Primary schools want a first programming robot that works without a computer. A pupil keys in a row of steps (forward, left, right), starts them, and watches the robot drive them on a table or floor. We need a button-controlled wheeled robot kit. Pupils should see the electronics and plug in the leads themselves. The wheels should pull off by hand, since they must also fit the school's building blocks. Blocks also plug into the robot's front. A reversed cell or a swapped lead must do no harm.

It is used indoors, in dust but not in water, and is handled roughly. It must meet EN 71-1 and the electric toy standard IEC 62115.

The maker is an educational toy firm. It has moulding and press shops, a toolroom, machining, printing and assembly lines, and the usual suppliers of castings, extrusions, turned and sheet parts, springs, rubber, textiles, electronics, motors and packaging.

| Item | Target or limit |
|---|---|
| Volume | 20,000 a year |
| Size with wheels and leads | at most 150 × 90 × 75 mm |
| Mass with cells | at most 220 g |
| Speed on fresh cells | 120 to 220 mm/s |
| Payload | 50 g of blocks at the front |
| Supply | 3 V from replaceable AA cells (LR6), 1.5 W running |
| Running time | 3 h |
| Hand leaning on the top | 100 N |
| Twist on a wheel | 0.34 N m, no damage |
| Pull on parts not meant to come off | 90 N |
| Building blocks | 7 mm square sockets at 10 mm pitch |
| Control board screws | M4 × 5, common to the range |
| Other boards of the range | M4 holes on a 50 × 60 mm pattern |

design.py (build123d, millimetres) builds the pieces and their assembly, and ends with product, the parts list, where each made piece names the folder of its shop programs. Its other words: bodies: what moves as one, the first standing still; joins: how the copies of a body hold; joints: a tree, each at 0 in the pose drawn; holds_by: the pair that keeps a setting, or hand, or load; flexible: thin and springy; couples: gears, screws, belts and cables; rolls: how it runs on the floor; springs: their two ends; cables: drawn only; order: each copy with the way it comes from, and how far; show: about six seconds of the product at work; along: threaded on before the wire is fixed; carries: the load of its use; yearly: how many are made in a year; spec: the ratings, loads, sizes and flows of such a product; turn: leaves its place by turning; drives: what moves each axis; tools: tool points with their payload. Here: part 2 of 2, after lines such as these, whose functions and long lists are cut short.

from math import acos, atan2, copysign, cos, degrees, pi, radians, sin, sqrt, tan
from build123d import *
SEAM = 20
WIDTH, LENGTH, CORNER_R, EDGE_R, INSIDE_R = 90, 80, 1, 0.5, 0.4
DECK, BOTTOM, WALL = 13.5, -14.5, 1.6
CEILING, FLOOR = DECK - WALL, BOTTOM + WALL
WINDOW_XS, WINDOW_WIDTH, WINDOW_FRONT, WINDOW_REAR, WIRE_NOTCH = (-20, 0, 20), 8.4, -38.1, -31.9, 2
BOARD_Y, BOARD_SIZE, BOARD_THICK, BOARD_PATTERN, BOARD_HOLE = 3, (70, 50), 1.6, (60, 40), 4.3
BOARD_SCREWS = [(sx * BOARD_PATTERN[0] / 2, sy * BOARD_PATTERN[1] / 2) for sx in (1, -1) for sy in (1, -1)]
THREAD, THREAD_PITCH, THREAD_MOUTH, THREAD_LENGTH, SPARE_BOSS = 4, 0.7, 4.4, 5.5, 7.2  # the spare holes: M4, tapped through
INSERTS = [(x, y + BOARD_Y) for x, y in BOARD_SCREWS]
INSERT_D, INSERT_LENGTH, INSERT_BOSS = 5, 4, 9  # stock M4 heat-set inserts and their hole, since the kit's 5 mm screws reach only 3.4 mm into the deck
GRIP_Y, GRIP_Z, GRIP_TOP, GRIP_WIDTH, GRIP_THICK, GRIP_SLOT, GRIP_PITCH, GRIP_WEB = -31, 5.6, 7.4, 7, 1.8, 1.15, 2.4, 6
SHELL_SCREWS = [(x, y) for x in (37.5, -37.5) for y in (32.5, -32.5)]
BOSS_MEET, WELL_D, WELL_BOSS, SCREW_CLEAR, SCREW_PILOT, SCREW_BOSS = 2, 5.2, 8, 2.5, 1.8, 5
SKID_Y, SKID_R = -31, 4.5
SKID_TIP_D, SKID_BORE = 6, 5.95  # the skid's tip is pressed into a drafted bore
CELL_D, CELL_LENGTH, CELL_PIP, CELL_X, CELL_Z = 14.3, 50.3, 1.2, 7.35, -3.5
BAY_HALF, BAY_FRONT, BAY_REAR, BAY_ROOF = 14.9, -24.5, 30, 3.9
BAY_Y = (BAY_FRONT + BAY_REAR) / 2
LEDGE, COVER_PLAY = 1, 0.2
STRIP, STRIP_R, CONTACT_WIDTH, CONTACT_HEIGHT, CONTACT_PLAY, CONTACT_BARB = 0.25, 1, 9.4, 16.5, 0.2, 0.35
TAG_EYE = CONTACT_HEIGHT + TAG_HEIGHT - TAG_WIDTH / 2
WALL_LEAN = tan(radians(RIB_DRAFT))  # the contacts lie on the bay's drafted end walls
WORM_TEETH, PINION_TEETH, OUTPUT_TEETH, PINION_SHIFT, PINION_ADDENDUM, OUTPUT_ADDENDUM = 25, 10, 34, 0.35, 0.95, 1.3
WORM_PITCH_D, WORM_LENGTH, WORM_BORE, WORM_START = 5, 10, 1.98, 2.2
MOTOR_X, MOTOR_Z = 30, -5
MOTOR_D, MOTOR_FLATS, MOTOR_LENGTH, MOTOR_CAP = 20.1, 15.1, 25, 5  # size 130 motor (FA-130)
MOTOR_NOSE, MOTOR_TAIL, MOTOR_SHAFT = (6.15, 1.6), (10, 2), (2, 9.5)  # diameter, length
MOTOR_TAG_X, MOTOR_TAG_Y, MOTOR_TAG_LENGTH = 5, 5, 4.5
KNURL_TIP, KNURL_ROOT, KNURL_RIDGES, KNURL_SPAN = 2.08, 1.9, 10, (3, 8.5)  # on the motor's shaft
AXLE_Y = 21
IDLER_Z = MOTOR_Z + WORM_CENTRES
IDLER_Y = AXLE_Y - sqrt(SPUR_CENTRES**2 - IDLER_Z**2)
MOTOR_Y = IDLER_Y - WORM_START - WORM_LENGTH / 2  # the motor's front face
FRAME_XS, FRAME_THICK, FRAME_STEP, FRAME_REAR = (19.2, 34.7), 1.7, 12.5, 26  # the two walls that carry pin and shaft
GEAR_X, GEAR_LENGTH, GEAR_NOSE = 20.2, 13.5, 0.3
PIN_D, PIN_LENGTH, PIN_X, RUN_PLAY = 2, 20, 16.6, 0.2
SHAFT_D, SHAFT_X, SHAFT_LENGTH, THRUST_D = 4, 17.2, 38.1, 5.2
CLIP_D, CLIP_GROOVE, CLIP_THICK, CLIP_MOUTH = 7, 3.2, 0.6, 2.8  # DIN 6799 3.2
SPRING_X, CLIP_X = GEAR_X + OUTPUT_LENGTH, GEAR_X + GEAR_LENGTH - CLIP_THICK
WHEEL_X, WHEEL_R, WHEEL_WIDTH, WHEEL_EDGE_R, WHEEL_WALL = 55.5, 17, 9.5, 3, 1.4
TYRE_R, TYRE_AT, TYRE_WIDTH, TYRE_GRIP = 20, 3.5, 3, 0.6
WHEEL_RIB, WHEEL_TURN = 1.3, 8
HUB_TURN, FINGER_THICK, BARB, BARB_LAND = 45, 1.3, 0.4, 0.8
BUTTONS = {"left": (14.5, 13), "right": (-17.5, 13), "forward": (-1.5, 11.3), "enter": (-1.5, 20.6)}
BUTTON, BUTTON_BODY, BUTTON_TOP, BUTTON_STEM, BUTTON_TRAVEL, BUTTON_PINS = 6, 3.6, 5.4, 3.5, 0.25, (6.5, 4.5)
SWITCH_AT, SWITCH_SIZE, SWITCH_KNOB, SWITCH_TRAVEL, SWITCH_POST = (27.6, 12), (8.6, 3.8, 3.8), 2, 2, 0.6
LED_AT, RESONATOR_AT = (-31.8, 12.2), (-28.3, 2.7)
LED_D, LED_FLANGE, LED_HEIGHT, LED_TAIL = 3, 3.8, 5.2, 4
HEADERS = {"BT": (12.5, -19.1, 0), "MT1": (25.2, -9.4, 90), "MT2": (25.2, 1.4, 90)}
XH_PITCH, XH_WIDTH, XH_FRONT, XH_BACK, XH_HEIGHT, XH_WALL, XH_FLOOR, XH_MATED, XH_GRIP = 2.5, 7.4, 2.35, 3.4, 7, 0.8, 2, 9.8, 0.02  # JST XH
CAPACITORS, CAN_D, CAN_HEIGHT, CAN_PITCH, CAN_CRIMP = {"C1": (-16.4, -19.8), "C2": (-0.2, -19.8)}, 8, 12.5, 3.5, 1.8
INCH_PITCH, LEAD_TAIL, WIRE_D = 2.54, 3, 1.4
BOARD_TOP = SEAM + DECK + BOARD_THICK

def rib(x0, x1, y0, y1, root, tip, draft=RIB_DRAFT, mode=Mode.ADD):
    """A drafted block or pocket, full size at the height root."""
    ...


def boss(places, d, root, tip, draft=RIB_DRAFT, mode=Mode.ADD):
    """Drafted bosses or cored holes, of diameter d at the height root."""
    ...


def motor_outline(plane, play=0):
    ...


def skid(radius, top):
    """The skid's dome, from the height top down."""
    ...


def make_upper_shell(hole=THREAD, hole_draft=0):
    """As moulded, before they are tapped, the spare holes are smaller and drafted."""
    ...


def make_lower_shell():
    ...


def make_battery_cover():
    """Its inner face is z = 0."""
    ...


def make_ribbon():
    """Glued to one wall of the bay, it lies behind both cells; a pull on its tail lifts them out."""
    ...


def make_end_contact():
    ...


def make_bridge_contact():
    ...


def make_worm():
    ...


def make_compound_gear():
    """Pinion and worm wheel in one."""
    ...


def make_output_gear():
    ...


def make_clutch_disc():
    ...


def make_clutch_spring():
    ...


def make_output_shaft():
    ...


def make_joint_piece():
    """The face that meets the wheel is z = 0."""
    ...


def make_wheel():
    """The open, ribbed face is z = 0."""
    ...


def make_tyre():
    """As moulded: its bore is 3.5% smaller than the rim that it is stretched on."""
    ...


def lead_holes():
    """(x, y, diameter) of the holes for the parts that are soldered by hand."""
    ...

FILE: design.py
def make_main_board():
    with BuildPart() as board:
        with BuildSketch():
            RectangleRounded(*BOARD_SIZE, CORNER_R)
            for x, y, d in [(x, y, BOARD_HOLE) for x, y in BOARD_SCREWS] + lead_holes():
                with Locations((x, y)):
                    Circle(d / 2, mode=Mode.SUBTRACT)
        extrude(amount=BOARD_THICK)
    return board.part


# ---------------------------------------------------------------- bought parts
ON_BASE = (Align.CENTER, Align.CENTER, Align.MIN)
FROM_TOP = (Align.CENTER, Align.CENTER, Align.MAX)


def pan_screw(d, length, head_d, head_height, point):
    with BuildPart() as screw:
        Cylinder(head_d / 2, head_height, align=ON_BASE)
        fillet(screw.edges().sort_by(Axis.Z)[-1], 0.5 * head_height)
        with Locations((0, 0, -length)):
            Cone(d / 2 - point[0], d / 2, point[1], align=ON_BASE)
        Cylinder(d / 2, length - point[1], align=FROM_TOP)
        for plane in (Plane.XZ, Plane.YZ):  # cross recess
            with BuildSketch(plane):
                Polygon((-0.3 * head_d, head_height), (-0.08 * head_d, 0.2 * head_height), (0.08 * head_d, 0.2 * head_height), (0.3 * head_d, head_height), align=None)
            extrude(amount=0.07 * head_d, both=True, mode=Mode.SUBTRACT)
        boss([(0, 0)], 0.42 * head_d, head_height, 0.3 * head_height, 28, Mode.SUBTRACT)
    return screw.part


def make_board_screw():
    return pan_screw(THREAD, 5, 7, 2.6, (0.45, 0.5))  # JIS B1111


def make_shell_screw():
    return pan_screw(2.2, 8, 4.2, 1.8, (0.9, 1.8))


def make_skid_tip():
    """A turned stud, whose end carries on the skid's dome."""
    with BuildPart() as tip:
        boss([(0, SKID_Y)], SKID_TIP_D, BOTTOM, -SEAM - 1, 0)
        chamfer(tip.edges().group_by(Axis.Z)[-1], 0.3)
        add(skid(SKID_R, FLOOR), mode=Mode.INTERSECT)
    return tip.part


def make_insert():
    with BuildPart() as insert:
        Cylinder(INSERT_D / 2, INSERT_LENGTH, align=FROM_TOP)
        Hole(THREAD / 2)
    return insert.part


def make_gear_pin():
    with BuildPart() as pin:
        Cylinder(PIN_D / 2, PIN_LENGTH, align=ON_BASE)
        chamfer(pin.edges().filter_by(GeomType.CIRCLE), 0.2)
    return pin.part


def make_clutch_clip():
    with BuildPart() as clip:
        with BuildSketch():
            Circle(CLIP_D / 2)
            Circle(CLIP_GROOVE / 2, mode=Mode.SUBTRACT)
            Rectangle(CLIP_D, CLIP_MOUTH, align=(Align.MIN, Align.CENTER), mode=Mode.SUBTRACT)
        extrude(amount=CLIP_THICK)
    return clip.part


def make_cell():
    with BuildPart() as cell:
        Cylinder(CELL_D / 2, CELL_LENGTH - CELL_PIP, align=ON_BASE)
        chamfer(cell.edges().filter_by(GeomType.CIRCLE), 0.4)
        Cylinder(2.55, CELL_LENGTH, align=ON_BASE)
    return cell.part


def make_motor():
    """The can; its front face is z = 0."""
    with BuildPart() as motor:
        extrude(motor_outline(Plane.XY), amount=MOTOR_CAP - MOTOR_LENGTH)
        fillet(motor.edges().group_by(Axis.Z)[-1], 0.6)
        Cylinder(MOTOR_NOSE[0] / 2, MOTOR_NOSE[1], align=ON_BASE)
        boss([(0, 0)], MOTOR_SHAFT[0] + 0.05, MOTOR_NOSE[1], -1, 0, Mode.SUBTRACT)
        boss([(0, 0)], 13, -1, MOTOR_CAP - MOTOR_LENGTH, 0, Mode.SUBTRACT)
    return motor.part


def make_motor_end_cap():
    """Brush holder with the rear bearing and two solder tags."""
    with BuildPart() as cap:
        extrude(motor_outline(Plane.XY.offset(-MOTOR_LENGTH)), amount=MOTOR_CAP)
        with Locations((0, 0, -MOTOR_LENGTH)):
            Cylinder(MOTOR_TAIL[0] / 2, MOTOR_TAIL[1], align=FROM_TOP)
            with Locations((MOTOR_TAG_X, MOTOR_TAG_Y), (-MOTOR_TAG_X, MOTOR_TAG_Y)):
                Box(2, 0.4, MOTOR_TAG_LENGTH, align=FROM_TOP)
        boss([(0, 0)], MOTOR_SHAFT[0] + 0.05, MOTOR_CAP - MOTOR_LENGTH, -MOTOR_LENGTH - 1, 0, Mode.SUBTRACT)
    return cap.part


def make_rotor():
    with BuildPart() as rotor:
        boss([(0, 0)], MOTOR_SHAFT[0], MOTOR_SHAFT[1], -MOTOR_LENGTH - 0.9, 0)
        chamfer(rotor.edges().sort_by(Axis.Z)[-1], 0.2)
        boss([(0, 0)], 2 * KNURL_TIP, *KNURL_SPAN, 0, Mode.SUBTRACT)
        with BuildSketch(Plane.XY.offset(KNURL_SPAN[0])):  # a straight knurl bites into the worm
            Polygon(*[Vector((KNURL_TIP, KNURL_ROOT)[k % 2] / 2, 0).rotate(Axis.Z, 180 * k / KNURL_RIDGES) for k in range(2 * KNURL_RIDGES)], align=None)
        extrude(amount=KNURL_SPAN[1] - KNURL_SPAN[0])
        boss([(0, 0)], 12.4, -1.1, MOTOR_CAP - MOTOR_LENGTH + 0.1, 0)
    return rotor.part


def make_motor_capacitor():
    with BuildPart() as capacitor:
        Cylinder(1.2, 4)
        fillet(capacitor.edges().filter_by(GeomType.CIRCLE), 0.8)
        Cylinder(0.25, 2 * MOTOR_TAG_X + 2)
    return capacitor.part


def legs(places, size, top=0, tail=LEAD_TAIL):
    """Leads that pass through the board, whose top face is z = 0."""
    with Locations(*[(x, y, -tail) for x, y in places]):
        Box(*size, tail + top, align=ON_BASE)


def make_button_base():
    with BuildPart() as base:
        with BuildSketch():
            RectangleRounded(BUTTON, BUTTON, 0.3)
        extrude(amount=BUTTON_BODY - 0.3)
        with Locations((0, 0, BUTTON_BODY - 0.3)):
            with GridLocations(4.2, 4.2, 2, 2):
                Cylinder(0.55, 0.8, align=ON_BASE)
        boss([(0, 0)], 4.2, BUTTON_BODY - 0.3, BUTTON_BODY - 0.8 - BUTTON_TRAVEL, 0, Mode.SUBTRACT)
        legs([(sx * (BUTTON_PINS[0] / 2 - 0.05), sy * BUTTON_PINS[1] / 2) for sx in (1, -1) for sy in (1, -1)], (0.5, 0.7), 1.7)
    return base.part


def make_button_plate():
    with BuildPart() as plate:
        with BuildSketch(Plane.XY.offset(BUTTON_BODY)):
            RectangleRounded(BUTTON, BUTTON, 0.3)
            Circle(BUTTON_STEM / 2 + 0.05, mode=Mode.SUBTRACT)
            with GridLocations(4.2, 4.2, 2, 2):
                Circle(0.55, mode=Mode.SUBTRACT)
        extrude(amount=-0.3)
    return plate.part


def make_button_stem():
    with BuildPart() as stem:
        boss([(0, 0)], BUTTON_STEM, BUTTON_BODY - 0.3, BUTTON_TOP, 0)
        fillet(stem.edges().sort_by(Axis.Z)[-1], 0.3)
        boss([(0, 0)], 4.1, BUTTON_BODY - 0.3, BUTTON_BODY - 0.8, 0)
    return stem.part


def make_switch_base():
    length, width, height = SWITCH_SIZE
    with BuildPart() as base:
        Box(length, width, height - 0.3, align=ON_BASE)
        with Locations((0, 0, height - 0.3)):
            Box(4 + SWITCH_TRAVEL, SWITCH_KNOB + 0.7, 1.2, align=FROM_TOP, mode=Mode.SUBTRACT)
        with Locations((length / 2, 0, height - 0.3), (-length / 2, 0, height - 0.3)):
            Box(0.6, width - 1.2, 2.4, align=FROM_TOP, mode=Mode.SUBTRACT)
        with GridLocations(length - SWITCH_POST, width - SWITCH_POST, 2, 2):  # corner posts
            Box(SWITCH_POST, SWITCH_POST, height, align=ON_BASE)
        with Locations((0, 0, 0.6)):  # the terminals' cropped ends
            with GridLocations(INCH_PITCH, width, 3, 2):
                Box(0.6, 0.4, 0.3)
        legs([(k * INCH_PITCH, 0) for k in (-1, 0, 1)], (0.5, 0.3))
    return base.part


def make_switch_frame():
    length, width, height = SWITCH_SIZE
    with BuildPart() as frame:
        with BuildSketch(Plane.XY.offset(height)):
            Rectangle(length - 0.6, width)
            Rectangle(SWITCH_KNOB + SWITCH_TRAVEL, SWITCH_KNOB + 0.1, mode=Mode.SUBTRACT)
            with GridLocations(length - SWITCH_POST, width - SWITCH_POST, 2, 2):
                Rectangle(SWITCH_POST, SWITCH_POST, mode=Mode.SUBTRACT)
        extrude(amount=-0.3)
        with BuildSketch(Plane.XZ.offset(width / 2)):  # the detent's leaf, folded down the side
            with Locations((0, height)):
                Polygon((3.4, 0), (2.3, 0), (2.3, -0.6), (0.3, -0.6), (0.3, -1), (1.3, -1.5), (3.4, -1.5), align=None)
        extrude(amount=0.2)
        with Locations((length / 2 - 0.15, 0, height), (0.15 - length / 2, 0, height)):
            Box(0.3, width - 1.2, 2.7, align=FROM_TOP)
    return frame.part


def make_switch_slider():
    height = SWITCH_SIZE[2]
    with BuildPart() as slider:
        with Locations((0, 0, height - 0.35)):
            Box(4, SWITCH_KNOB + 0.6, 1.1, align=FROM_TOP)
            Box(SWITCH_KNOB, SWITCH_KNOB, 2.4, align=ON_BASE)
        chamfer(slider.edges().group_by(Axis.Z)[-1], 0.2)
    return slider.part


def make_led():
    """A standard 3 mm lamp, its flange on z = 0."""
    with BuildPart() as led:
        Cylinder(LED_FLANGE / 2, 1, align=ON_BASE)
        Cylinder(LED_D / 2, LED_HEIGHT - LED_D / 2, align=ON_BASE)
        with Locations((0, 0, LED_HEIGHT - LED_D / 2)):
            Sphere(LED_D / 2)
        legs([(INCH_PITCH / 2, 0), (-INCH_PITCH / 2, 0)], (0.5, 0.5), tail=LED_TAIL)
    return led.part


def make_resonator():
    with BuildPart() as resonator:
        with Locations((0, 0, 1)):
            Box(3, 8, 4, align=ON_BASE)
        fillet(resonator.edges(), 1.3)
        legs([(0, k * XH_PITCH) for k in (-1, 0, 1)], (0.5, 0.5), 2)
    return resonator.part


def make_capacitor_can():
    with BuildPart() as can:
        Cylinder(CAN_D / 2 - 0.2, CAN_HEIGHT - 0.2, align=ON_BASE)
        fillet(can.edges().sort_by(Axis.Z)[-1], 0.5)
        with Locations((0, 0, CAN_CRIMP)):  # crimped round its bung
            Torus(CAN_D / 2 + 0.8, 1.2, mode=Mode.SUBTRACT)
        with Locations((0, 0, CAN_HEIGHT - 0.2)):  # scored vent
            for angle in (0, 90):
                Box(5, 0.25, 0.4, rotation=(0, 0, angle), mode=Mode.SUBTRACT)
        legs([(0, CAN_PITCH / 2), (0, -CAN_PITCH / 2)], (0.5, 0.5))
    return can.part


def make_capacitor_sleeve():
    with BuildPart() as sleeve:
        Cylinder(CAN_D / 2, CAN_HEIGHT, align=ON_BASE)
        fillet(sleeve.edges().sort_by(Axis.Z)[-1], 0.7)
        with Locations((0, 0, CAN_CRIMP)):
            Torus(CAN_D / 2 + 0.8, 1, mode=Mode.SUBTRACT)
        add(make_capacitor_can(), mode=Mode.SUBTRACT)
        Hole(CAN_D / 2 - 1.2)
    return sleeve.part


def make_header():
    """JST B2B-XH-A; the keyed wall faces -y."""
    inner = XH_WIDTH / 2 - XH_WALL
    with BuildPart() as header:
        rib(-XH_WIDTH / 2, XH_WIDTH / 2, -XH_FRONT, XH_BACK, 0, XH_HEIGHT, 0)
        rib(-inner, inner, XH_WALL - XH_FRONT, XH_BACK - XH_WALL, XH_FLOOR, XH_HEIGHT, 0, Mode.SUBTRACT)
        rib(-2, 2, -XH_FRONT, 0, XH_FLOOR + 1, XH_HEIGHT, 0, Mode.SUBTRACT)
        rib(-XH_WIDTH / 2, XH_WIDTH / 2, -1, 0, XH_HEIGHT - 1.8, XH_HEIGHT, 0, Mode.SUBTRACT)
        for x in (XH_PITCH / 2, -XH_PITCH / 2):
            rib(x - 0.5, x + 0.5, -XH_FRONT, XH_WALL - XH_FRONT, 0, 0.6, 0, Mode.SUBTRACT)
        legs([(XH_PITCH / 2, 0), (-XH_PITCH / 2, 0)], (0.64, 0.64), XH_HEIGHT - 1)
    return header.part


def make_plug():
    """JST XHP-2, drawn as it sits in its header."""
    inner = XH_WIDTH / 2 - XH_WALL + XH_GRIP  # a friction lock
    with BuildPart() as plug:
        rib(-inner, inner, XH_WALL - XH_FRONT, XH_BACK - XH_WALL, XH_FLOOR, XH_MATED, 0)
        rib(-XH_WIDTH / 2, XH_WIDTH / 2, -0.6, XH_BACK, XH_MATED - 0.9, XH_MATED, 0)
        for side in (1, -1):
            rib(side * 1.1, side * 1.9, 0.1 - XH_FRONT, 0, XH_FLOOR + 1.2, XH_MATED - 1.2, 0)  # keys
            x = side * XH_PITCH / 2
            rib(x - 0.32, x + 0.32, -0.32, 0.32, XH_FLOOR, XH_HEIGHT, 0, Mode.SUBTRACT)
            rib(x - 0.95, x + 0.95, -1, 1.5, XH_HEIGHT, XH_MATED, 0, Mode.SUBTRACT)
    return plug.part


# ---------------------------------------------------------------- places
def outward(side, x, y, z, turn=0):
    """On an axis across the body: the piece's z points outward, its x down, then turned toward the rear."""
    return Plane(origin=(side * x, y, SEAM + z), x_dir=(0, sin(radians(turn)), -cos(radians(turn))), z_dir=(side, 0, 0)).location


def on_motor(side, along=0, turn=0):
    """On a motor's axis: the piece's z points along the shaft and its y up."""
    return Plane(origin=(side * MOTOR_X, MOTOR_Y + along, SEAM + MOTOR_Z), x_dir=(-1, 0, 0), z_dir=(0, 1, 0)).location * Rot(0, 0, turn)


def on_board(x, y, turn=0):
    return Location((x, BOARD_Y + y, BOARD_TOP), (0, 0, turn))


def on_bay_wall(x, y, way):
    foot = BAY_ROOF - CONTACT_HEIGHT
    return Plane(origin=(x, y + way * (foot - FLOOR) * WALL_LEAN, SEAM + foot), x_dir=(-way, 0, 0), z_dir=(0, way, -WALL_LEAN)).location


SIDES = {"left": 1, "right": -1}
AXLE_TURN = {1: 90 - WHEEL_TURN, -1: 180 - WHEEL_TURN}
SHAFT_TURN = AXLE_TURN[1] + HUB_TURN  # of both shafts and their gears
MESH_LINE = degrees(atan2(AXLE_Y - IDLER_Y, IDLER_Z))
IDLER_TURN = MESH_LINE - (SHAFT_TURN - MESH_LINE - 180 - 180 / OUTPUT_TEETH) * OUTPUT_TEETH / PINION_TEETH  # a tooth of the pinion stands in a gap of the output gear
WORM_TURN = 90 - IDLER_TURN * WORM_TEETH

if __name__ == "__main__":
    sides = SIDES.values()
    end_contact, cell, motor, rotor, worm, capacitor = make_end_contact(), make_cell(), make_motor(), make_rotor(), make_worm(), make_motor_capacitor()
    compound_gear, gear_pin, output_gear, output_shaft = make_compound_gear(), make_gear_pin(), make_output_gear(), make_output_shaft()
    joint_piece, wheel, tyre, board_screw, shell_screw = make_joint_piece(), make_wheel(), make_tyre(), make_board_screw(), make_shell_screw()
    button_base, button_plate, button_stem, header, plug = make_button_base(), make_button_plate(), make_button_stem(), make_header(), make_plug()
    clutch_disc, clutch_spring, clutch_clip = make_clutch_disc(), make_clutch_spring(), make_clutch_clip()
    motor_end_cap, can, sleeve, insert = make_motor_end_cap(), make_capacitor_can(), make_capacitor_sleeve(), make_insert()
    assembly = Compound(children=[
        Location((0, 0, SEAM)) * make_lower_shell(),  # Lower shell-1
        Location((0, 0, SEAM)) * make_upper_shell(),  # Upper shell-1
        *[Location((x, y, SEAM + DECK)) * insert for x, y in INSERTS],  # Insert
        Location((0, 0, SEAM + FLOOR)) * make_battery_cover(),  # Battery cover-1
        Location((0, 0, SEAM)) * make_ribbon(),  # Ribbon-1
        Location((0, 0, SEAM)) * make_skid_tip(),  # Skid tip-1
        *[Location((x, y, SEAM + BOSS_MEET - WALL), (180, 0, 0)) * shell_screw for x, y in SHELL_SCREWS],  # Shell screw
        *[on_bay_wall(s * CELL_X, BAY_FRONT, 1) * end_contact for s in sides],  # End contact
        on_bay_wall(0, BAY_REAR, -1) * make_bridge_contact(),  # Bridge contact-1
        *[Location((s * CELL_X, BAY_Y + s * CELL_LENGTH / 2, SEAM + CELL_Z), (s * 90, 0, 0)) * cell for s in sides],  # Cell
        *[on_motor(s) * motor for s in sides],  # Motor
        *[on_motor(s) * motor_end_cap for s in sides],  # Motor end cap
        *[on_motor(s) * rotor for s in sides],  # Rotor
        *[on_motor(s, 1 - MOTOR_LENGTH - MOTOR_TAG_LENGTH) * Location((0, MOTOR_TAG_Y + 0.45, 0), (0, 90, 0)) * capacitor for s in sides],  # Motor capacitor
        *[on_motor(s, WORM_START + WORM_LENGTH / 2, WORM_TURN) * worm for s in sides],  # Worm
        *[outward(s, GEAR_X, IDLER_Y, IDLER_Z, IDLER_TURN) * compound_gear for s in sides],  # Compound gear
        *[outward(s, PIN_X, IDLER_Y, IDLER_Z) * gear_pin for s in sides],  # Gear pin
        *[outward(s, GEAR_X, AXLE_Y, 0, SHAFT_TURN) * output_gear for s in sides],  # Output gear
        *[outward(s, SHAFT_X, AXLE_Y, 0, SHAFT_TURN) * output_shaft for s in sides],  # Output shaft
        *[outward(s, GEAR_X + GEAR_NOSE, AXLE_Y, 0, SHAFT_TURN) * clutch_disc for s in sides],  # Clutch disc
        *[outward(s, SPRING_X, AXLE_Y, 0) * clutch_spring for s in sides],  # Clutch spring
        *[outward(s, CLIP_X, AXLE_Y, 0) * clutch_clip for s in sides],  # Clutch clip
        *[outward(s, WHEEL_X, AXLE_Y, 0, AXLE_TURN[s]) * joint_piece for s in sides],  # Joint piece
        *[outward(s, WHEEL_X, AXLE_Y, 0, AXLE_TURN[s]) * wheel for s in sides],  # Wheel
        *[outward(s, WHEEL_X + TYRE_AT, AXLE_Y, 0) * tyre for s in sides],  # Tyre
        Location((0, BOARD_Y, SEAM + DECK)) * make_main_board(),  # Main board-1
        *[on_board(x, y, 30) * board_screw for x, y in BOARD_SCREWS],  # Board screw
        *[on_board(*at) * button_base for at in BUTTONS.values()],  # Button base
        *[on_board(*at) * button_plate for at in BUTTONS.values()],  # Button plate
        *[on_board(*at) * button_stem for at in BUTTONS.values()],  # Button stem
        on_board(*SWITCH_AT) * make_switch_base(),  # Switch base-1
        on_board(*SWITCH_AT) * make_switch_frame(),  # Switch frame-1
        on_board(SWITCH_AT[0] + SWITCH_TRAVEL / 2, SWITCH_AT[1]) * make_switch_slider(),  # Switch slider-1
        on_board(*LED_AT) * make_led(),  # LED-1
        on_board(*RESONATOR_AT) * make_resonator(),  # Resonator-1
        on_board(*CAPACITORS["C1"]) * can,  # Logic capacitor-1
        on_board(*CAPACITORS["C1"]) * sleeve,  # Logic capacitor sleeve-1
        on_board(*CAPACITORS["C2"]) * can,  # Bulk capacitor-1
        on_board(*CAPACITORS["C2"]) * sleeve,  # Bulk capacitor sleeve-1
        *[on_board(*at) * header for at in HEADERS.values()],  # Header
        *[on_board(*at) * plug for at in HEADERS.values()],  # Plug
    ])


# ---------------------------------------------------------------- product
def copies(piece, count):
    return [f"{piece}-{k + 1}" for k in range(count)]


def lead(plug, path, window, ends, finishes, twists):
    """The two wires of a lead: from the plug's crimps, side by side along path (with twists at some of its points), through a window and its comb, to their solder tags."""
    place = on_board(*HEADERS[plug])
    across = (place * Pos(1, 0, 0)).position - place.position
    grip = Vector(window, GRIP_Y, SEAM + GRIP_Z)
    points = [(place * Pos(0, 0, XH_MATED)).position, *map(Vector, path), grip]
    offsets = []
    for k, (before, after) in enumerate(zip(points, points[2:])):
        way = (after - before).normalized()
        across = (across - way * across.dot(way)).normalized().rotate(Axis((0, 0, 0), way), twists.get(k, 0))
        offsets.append(across * WIRE_D / 2)
    wires = []
    for side, end, finish in zip((1, -1), ends, finishes):
        run = [(place * Pos(side * XH_PITCH / 2, 0, z)).position for z in (XH_HEIGHT + 0.2, XH_MATED)]
        run += [p + o * side for p, o in zip(points[1:], offsets)]
        run += [grip + Vector(copysign(GRIP_PITCH / 2, side * across.X), 0, 0), *map(Vector, end)]
        ways = [Vector(0, 0, 1)] * 2 + [(b - p) / (b - p).length ** 2 + (p - a) / (p - a).length ** 2 for a, p, b in zip(run[1:], run[2:], run[3:])]
        ways[-len(end)] = Vector(0, 1, 0)
        last = (run[-1] - run[-2]).normalized()
        ways.append(last * 2 * last.dot(ways[-1].normalized()) - ways[-1].normalized())
        wires.append({"d": WIRE_D, "finish": finish, "through": [["frame", list(p), list(w.normalized())] for p, w in zip(run, ways)]})
    return wires


def motor_ends(side):
    """The last points of a motor's plus and minus wire; both motors turn the same way to go forward."""
    y, z = MOTOR_Y - MOTOR_LENGTH - 1.2, SEAM + MOTOR_Z + MOTOR_TAG_Y + 0.9
    inner, outer = side * (MOTOR_X - MOTOR_TAG_X), side * (MOTOR_X + MOTOR_TAG_X)
    return [[(inner, y, z)], [(inner + side * 2, y, z + 3.5), (outer, y, z)]][::side]


CELL_ENDS = [[(s * CELL_X, BAY_FRONT - WIRE_D / 2, SEAM + BAY_ROOF - CONTACT_HEIGHT + TAG_EYE)] for s in (-1, 1)]  # minus, plus
GREY_WIRE, BLACK_WIRE, RED_WIRE = "#8e8e8e plastic", "black plastic", "#d8281e plastic"
WHITE, BLACK = "#f4f4f2 plastic", "#1b1b1d plastic"
STEP = 157  # one keyed step: a second at 75 rpm
MOTOR = "brushed DC motor, size 130, knurled shaft, 3 V 0.5 W 8000 rpm, stall 1 A"
TACT = "tact switch 6 x 6 mm, 1.6 N, 12 V 50 mA"
SLIDE = "slide switch SPDT 8.6 x 3.8 mm, 50 V 0.5 A"

product = {
    "name": "Push-button programmable robot",
    "yearly": 20000,
    "pieces": {
        "Lower shell": {"folder": "lower_shell", "material": "ABS", "finish": WHITE},
        "Upper shell": {"folder": "upper_shell", "material": "ABS", "finish": WHITE},
        "Battery cover": {"folder": "battery_cover", "material": "ABS", "finish": WHITE},
        "End contact": {"folder": "end_contact", "material": "spring steel", "finish": "nickel", "flexible": True},
        "Bridge contact": {"folder": "bridge_contact", "material": "spring steel", "finish": "nickel", "flexible": True},
        "Worm": {"folder": "worm", "material": "acetal (POM)", "finish": "white plastic"},

        "Compound gear": {"folder": "compound_gear", "material": "PA6", "finish": "#e8e2cc plastic"},
        "Output gear": {"folder": "output_gear", "material": "acetal (POM)", "finish": "white plastic"},
        "Output shaft": {"folder": "output_shaft", "material": "bolt steel 23MnB4", "finish": "nickel"},
        "Clutch disc": {"folder": "clutch_disc", "material": "PA6", "finish": "#e8e2cc plastic"},
        "Clutch spring": {"folder": "clutch_spring", "material": "spring steel", "finish": "steel"},
        "Joint piece": {"folder": "joint_piece", "material": "acetal (POM)", "finish": WHITE},
        "Wheel": {"folder": "wheel", "material": "ABS", "finish": BLACK},
        "Tyre": {"folder": "tyre", "material": "rubber NR", "finish": "black rubber"},
        "Main board": {"folder": "main_board", "material": "FR4", "finish": "#1467a8 plastic"},
        "Shell screw": {"bought": "TAPPING 2.2x8"},
        "Board screw": {"bought": "JIS B1111 cross-recess pan head screw M4 x 5", "material": "steel", "finish": "nickel", "grams": 1.1,
                        "threads": [{"male": True, "d": THREAD, "pitch": THREAD_PITCH, "from": [0, 0, 0], "to": [0, 0, -5]}]},
        "Insert": {"bought": "INSERT M4x4"},
        "Gear pin": {"bought": "ISO2338 2x20"},
        "Clutch clip": {"bought": "DIN6799 3.2"},
        "Ribbon": {"bought": "woven polyester ribbon 10 mm, hot-cut to length", "material": "fabric", "finish": "white fabric", "grams": 0.1, "flexible": True},
        "Skid tip": {"bought": "UHMW polyethylene stud 6 x 5.5 mm, turned with a domed end", "finish": "white plastic", "grams": 0.13},
        "Cell": {"bought": "CELL AA", "grams": 23},
        "Motor": {"bought": MOTOR, "material": "steel", "finish": "zinc steel", "grams": 10},
        "Motor end cap": {"bought": MOTOR, "material": "PA6", "finish": "#e6e2d6 plastic", "grams": 1},
        "Rotor": {"bought": MOTOR, "material": "steel", "finish": "steel", "grams": 6},
        "Motor capacitor": {"bought": "axial ceramic capacitor 100 nF 50 V", "finish": "#d9a13a plastic", "grams": 0.15},
        "Button base": {"bought": TACT, "finish": BLACK, "grams": 0.17},
        "Button plate": {"bought": TACT, "finish": "stainless steel", "grams": 0.06},
        "Button stem": {"bought": TACT, "finish": "#303032 plastic", "grams": 0.03},
        "Switch base": {"bought": SLIDE, "finish": BLACK, "grams": 0.2},
        "Switch frame": {"bought": SLIDE, "finish": "stainless steel", "grams": 0.1},
        "Switch slider": {"bought": SLIDE, "finish": BLACK, "grams": 0.03},
        "LED": {"bought": "LED 3", "finish": "#e02424 plastic", "grams": 0.1},
        "Resonator": {"bought": "ceramic resonator 4 MHz with load capacitors, 3 pins", "finish": "#2088dc plastic", "grams": 0.2},
        **{f"{name} capacitor{part}": {"bought": f"electrolytic capacitor {value}, 8 x 12 mm", "finish": finish, "grams": grams}
           for name, value in (("Logic", "100 uF 50 V"), ("Bulk", "1000 uF 10 V")) for part, finish, grams in (("", "aluminium", 0.95), (" sleeve", BLACK, 0.05))},
        "Header": {"bought": "JST B2B-XH-A header, 2 pins, 3 A", "material": "PA6", "finish": "#f2f2ee plastic", "grams": 0.3},
        "Plug": {"bought": "JST XHP-2 plug with crimp contacts, 3 A", "material": "PA6", "finish": "#f4f2e6 plastic", "grams": 0.25},
    },
    "bodies": {
        "frame": ["Lower shell-1"],
        # the clutch stays shut under the motor, so each gear counts as one body with its shaft
        **{f"{name} wheel": [f"{piece}-{k}" for piece in ("Output shaft", "Clutch disc", "Output gear", "Clutch spring", "Clutch clip", "Joint piece", "Wheel", "Tyre")] for k, name in enumerate(SIDES, 1)},
        **{f"{name} idler": [f"Compound gear-{k}"] for k, name in enumerate(SIDES, 1)},
        **{f"{name} rotor": [f"Rotor-{k}", f"Worm-{k}"] for k, name in enumerate(SIDES, 1)},
        **{f"{name} button": [f"Button stem-{k}"] for k, name in enumerate(BUTTONS, 1)},
        "power slider": ["Switch slider-1"],
    },
    "joins": [
        *[[f"{a}-{k}", f"{b}-{k}", how] for k in (1, 2) for a, b, how in (
            ("Worm", "Rotor", "press"), ("Clutch clip", "Output shaft", "snap"), ("Joint piece", "Output shaft", "snap"),
            ("Wheel", "Joint piece", "press"), ("Motor capacitor", "Motor end cap", "solder"))],
        *[[f"Tyre-{k}", f"Wheel-{k}", "press"] for k in (1, 2)],  # stretched over a bead into its groove, where it stands 0.5 mm higher than drawn
        *[[part, "Upper shell-1", "press"] for part in copies("Insert", 4)],  # pressed in hot, so that the plastic flows into their knurls
        *[[contact_copy, "Lower shell-1", "press"] for contact_copy in copies("End contact", 2) + ["Bridge contact-1"]],
        ["Battery cover-1", "Lower shell-1", "snap"],
        ["Ribbon-1", "Lower shell-1", "glue"],
        ["Skid tip-1", "Lower shell-1", "press"],
        *[[part, "Main board-1", "solder"] for part in copies("Button base", 4) + copies("Header", 3) + ["Switch base-1", "LED-1", "Resonator-1", "Logic capacitor-1", "Bulk capacitor-1"]],
        *[[f"Plug-{k}", f"Header-{k}", "press"] for k in (1, 2, 3)],  # held by the XH series' friction lock and its contacts
    ],
    "joints": [
        *[{"name": f"{name} wheel", "type": "hinge", "on": "frame", "moves": f"{name} wheel", "at": [s * sum(FRAME_XS) / 2, AXLE_Y, SEAM], "axis": [1, 0, 0]} for name, s in SIDES.items()],
        *[{"name": f"{name} idler", "type": "hinge", "on": "frame", "moves": f"{name} idler", "at": [s * MOTOR_X, IDLER_Y, SEAM + IDLER_Z], "axis": [1, 0, 0]} for name, s in SIDES.items()],
        *[{"name": f"{name} rotor", "type": "hinge", "on": "frame", "moves": f"{name} rotor", "at": [s * MOTOR_X, MOTOR_Y, SEAM + MOTOR_Z], "axis": [0, 1, 0]} for name, s in SIDES.items()],
        *[{"name": f"{name} button", "type": "slide", "on": "frame", "moves": f"{name} button", "at": [x, BOARD_Y + y, BOARD_TOP + BUTTON_BODY], "axis": [0, 0, -1],
           "range": [0, BUTTON_TRAVEL], "holds_by": [f"Button stem-{k}", f"Button base-{k}"]} for k, (name, (x, y)) in enumerate(BUTTONS.items(), 1)],
        {"name": "power slider", "type": "slide", "on": "frame", "moves": "power slider", "at": [SWITCH_AT[0], BOARD_Y + SWITCH_AT[1], BOARD_TOP + SWITCH_SIZE[2]], "axis": [-1, 0, 0],
         "range": [0, SWITCH_TRAVEL], "holds_by": ["Switch slider-1", "Switch base-1"]},
    ],
    "couples": [
        *[{"follows": f"{name} idler", "drive": f"{name} wheel", "ratio": -OUTPUT_TEETH / PINION_TEETH, "between": [f"Compound gear-{k}", f"Output gear-{k}"]} for k, name in enumerate(SIDES, 1)],
        *[{"follows": f"{name} rotor", "drive": f"{name} idler", "ratio": -WORM_TEETH, "between": [f"Worm-{k}", f"Compound gear-{k}"]} for k, name in enumerate(SIDES, 1)],
    ],
    "springs": [{"copy": f"Clutch spring-{k}", "from": [f"{name} wheel", [s * SPRING_X, AXLE_Y, SEAM]], "to": [f"{name} wheel", [s * CLIP_X, AXLE_Y, SEAM]]}
                for k, (name, s) in enumerate(SIDES.items(), 1)],
    # Worm, teeth, pins, shaft seats and clutch dogs are greased with a silicone grease for plastics (NLGI 2), for a friction of 0.1:
    # the worm then passes 48%, and the whole train 40%.
    # Motor at 3 V: 0.5 mN m at 6500 rpm, 2.5 mN m at stall; 85:1 at 36% or more gives 15 and 75 mN m, 75 rpm, 157 mm/s.
    "drives": [{"joint": f"{name} wheel", "by": [f"Motor-{k}", f"Rotor-{k}"], "rated": 0.015, "peak": 0.075, "speed": 450} for k, name in enumerate(SIDES, 1)],
    "rolls": {"along": [0, -1, 0], "wheels": [[f"{name} wheel", f"Tyre-{k}"] for k, name in enumerate(SIDES, 1)]},
    "carries": [{"on": ["Lower shell-1"], "newtons": 0.5}],
    "tools": [{"on": "Lower shell-1", "at": [0, -LENGTH / 2, SEAM], "payload_kg": 0.05}],
    # Rails: VBAT, 3 V from two AA cells through the red and black lead (26 AWG, 2 A) to BT; 0.5 A running, under 2 A with both motors stalled.
    #   VM is VBAT behind a 1.5 A resettable fuse and two power P-MOSFETs back to back, which also block reversed cells. 1000 uF stands on it.
    #   The slide switch is the stop: it works the gates of those two, and so cuts motors and logic without carrying their current.
    #   VCC, 3.3 V and 5 mA, is stepped up from VM by U2 with the choke, the diode and 100 uF, for the controller, resonator, LED and gates.
    # Left motor: MOSFET Q1 (5 A) with flyback diode and Zener, header MT1, grey and black lead of 26 AWG (2 A) through the left window.
    # Right motor: MOSFET Q2 with flyback diode and Zener, header MT2, the same lead through the right window.
    # The three headers are alike, and plus lies on the other pin at BT: the Zeners block the cells if their plug is put into MT1 or MT2.
    # The four buttons go to the controller on the board's copper. There are no brakes, encoders or sensors.
    "cables": [
        *lead("BT", [(12.2, -16.2, 49.5), (9.7, -17, 55.3), (3.5, -19, 59), (-6, -22, 60), (-15.5, -25, 57.8), (-25.5, -29, 51.3), (-30.3, -32.5, 43.5), (-27.6, -36, 37.8),
                     (-19.8, -38.3, 36.4), (-10.6, -37.8, 36.3), (-4.2, -36.7, 35), (-2.2, -36.9, 33.5), (-0.3, -35.2, 27.6)],
              WINDOW_XS[1], CELL_ENDS, (BLACK_WIRE, RED_WIRE), {0: -30, 1: -55, 2: -55, 3: -30, 10: -10, 11: -30, 12: -25}),
        *lead("MT1", [(25.3, -6.6, 50.5), (25, -8.3, 57.3), (22.7, -12.5, 61.5), (16.8, -18.8, 62.3), (11, -25.7, 58.7), (8.7, -31.7, 53), (10.3, -35.8, 44.8), (14.3, -36.9, 38.5),
                      (18.5, -37.1, 33.9), (20, -36, 28.4)],
              WINDOW_XS[2], motor_ends(1), (GREY_WIRE, BLACK_WIRE), {}),
        *lead("MT2", [(24.3, 4, 49), (21, 2, 52.7), (16, -1.5, 54.7), (7.5, -7, 56.3), (-2.5, -13, 56.6), (-9.3, -20, 55.2), (-14, -26, 49.3), (-16.8, -31.4, 41.8),
                      (-18.7, -36.2, 34.4), (-19.4, -36, 28.4)],
              WINDOW_XS[0], motor_ends(-1), (GREY_WIRE, BLACK_WIRE), {}),
    ],
    "order": [
        {"put": ["Lower shell-1"]},
        {"put": ["Skid tip-1"], "from": [0, 0, -1], "travel": 10},
        {"put": copies("End contact", 2) + ["Bridge contact-1"], "from": [0, 0, -1], "travel": 30},
        *[step for k, s in enumerate(SIDES.values(), 1) for step in (
            {"group": f"motor {k}", "steps": [{"put": [f"Motor-{k}", f"Motor end cap-{k}", f"Rotor-{k}"]}, {"put": [f"Worm-{k}"], "from": [0, 1, 0], "travel": 12},
                                              {"put": [f"Motor capacitor-{k}"], "from": [0, 0, 1], "travel": 10}]},
            {"put": [f"@motor {k}"], "from": [0, 0, 1], "travel": 25},
            {"group": f"axle {k}", "steps": [{"put": [f"Output shaft-{k}"]}, *[{"put": [f"{piece}-{k}"], "from": [s, 0, 0], "travel": 36} for piece in ("Clutch disc", "Output gear", "Clutch spring")],
                                             {"put": [f"Clutch clip-{k}"], "from": [0, 0, 1], "travel": 8}]},
            {"group": f"idler {k}", "steps": [{"put": [f"Compound gear-{k}"]}, {"put": [f"Gear pin-{k}"], "from": [s, 0, 0], "travel": 22}]},
            {"group": f"gears {k}", "steps": [{"put": [f"@axle {k}"]}, {"put": [f"@idler {k}"], "from": [0, IDLER_Y - AXLE_Y, IDLER_Z], "travel": 10}]},
            {"put": [f"@gears {k}"], "from": [0, 0, 1], "travel": 20})],  # then the drives are greased, and the wires pressed into their combs from above
        {"group": "deck", "steps": [{"put": ["Upper shell-1"]}, {"put": copies("Insert", 4), "from": [0, 0, 1], "travel": 8}]},
        {"put": ["@deck"], "from": [0, 0, 1], "travel": 15},  # lowered over the three plugs, which are held upright above their combs
        {"put": copies("Shell screw", 4), "from": [0, 0, -1], "travel": 25},
        {"group": "board", "steps": [
            {"put": ["Main board-1"]},
            *[{"put": [f"Button base-{k}", f"Button plate-{k}", f"Button stem-{k}"], "from": [0, 0, 1], "travel": 10} for k in (1, 2, 3, 4)],
            {"put": ["Switch base-1", "Switch frame-1", "Switch slider-1"], "from": [0, 0, 1], "travel": 10},
            *[{"put": [f"{name} capacitor-1", f"{name} capacitor sleeve-1"], "from": [0, 0, 1], "travel": 15} for name in ("Logic", "Bulk")],
            {"put": ["LED-1", "Resonator-1"] + copies("Header", 3), "from": [0, 0, 1], "travel": 12}]},
        {"put": ["@board"], "from": [0, 0, 1], "travel": 10},
        {"put": copies("Board screw", 4), "from": [0, 0, 1], "travel": 15},
        *[step for k, s in enumerate(SIDES.values(), 1) for step in (
            {"put": [f"Joint piece-{k}"], "from": [s, 0, 0], "travel": 25},
            {"group": f"wheel {k}", "steps": [{"put": [f"Wheel-{k}"]}, {"put": [f"Tyre-{k}"], "from": [s, 0, 0], "travel": 12}]},  # rolled over the bead
            {"put": [f"@wheel {k}"], "from": [s, 0, 0], "travel": 10})],
        {"put": copies("Plug", 3), "from": [0, 0, 1], "travel": 10},
        {"put": ["Ribbon-1"], "from": [0, 0, -1], "travel": 25},
        {"put": copies("Cell", 2), "from": [0, 0, -1], "travel": 25},
        {"put": ["Battery cover-1"], "turn": {"at": [0, BAY_FRONT - LEDGE, SEAM + BOTTOM], "axis": [1, 0, 0], "angle": -15}, "path": [[0, 4, -1.1], [0, 0, -10]]},
    ],
    "show": [
        {"move": {"power slider": SWITCH_TRAVEL}, "seconds": 0.4},
        {"light": True, "seconds": 0.3},
        *[{"move": {f"{name} button": at}, "seconds": 0.15} for name in ("forward", "forward", "forward", "enter") for at in (BUTTON_TRAVEL, 0)],
        *[step for k in (1, 2, 3) for step in ({"move": {"roll": k * STEP}, "seconds": 1, "steady": True}, {"move": {"roll": k * STEP}, "seconds": 0.3})],
    ],
    "spec": {"grams": 195, "size": [130, 80, None], "volts": 3, "watts": 1.5, "run_hours": 3,
             # a hand leaning on the robot, and the twist of EN 71-1 on a wheel, under which the clutch slips
             "loads": [{"on": "Main board-1", "newtons": 100, "way": [0, 0, -1], "at": [0, BOARD_Y, BOARD_TOP]}, {"joint": "left wheel", "newton_metres": 0.34}]},
}
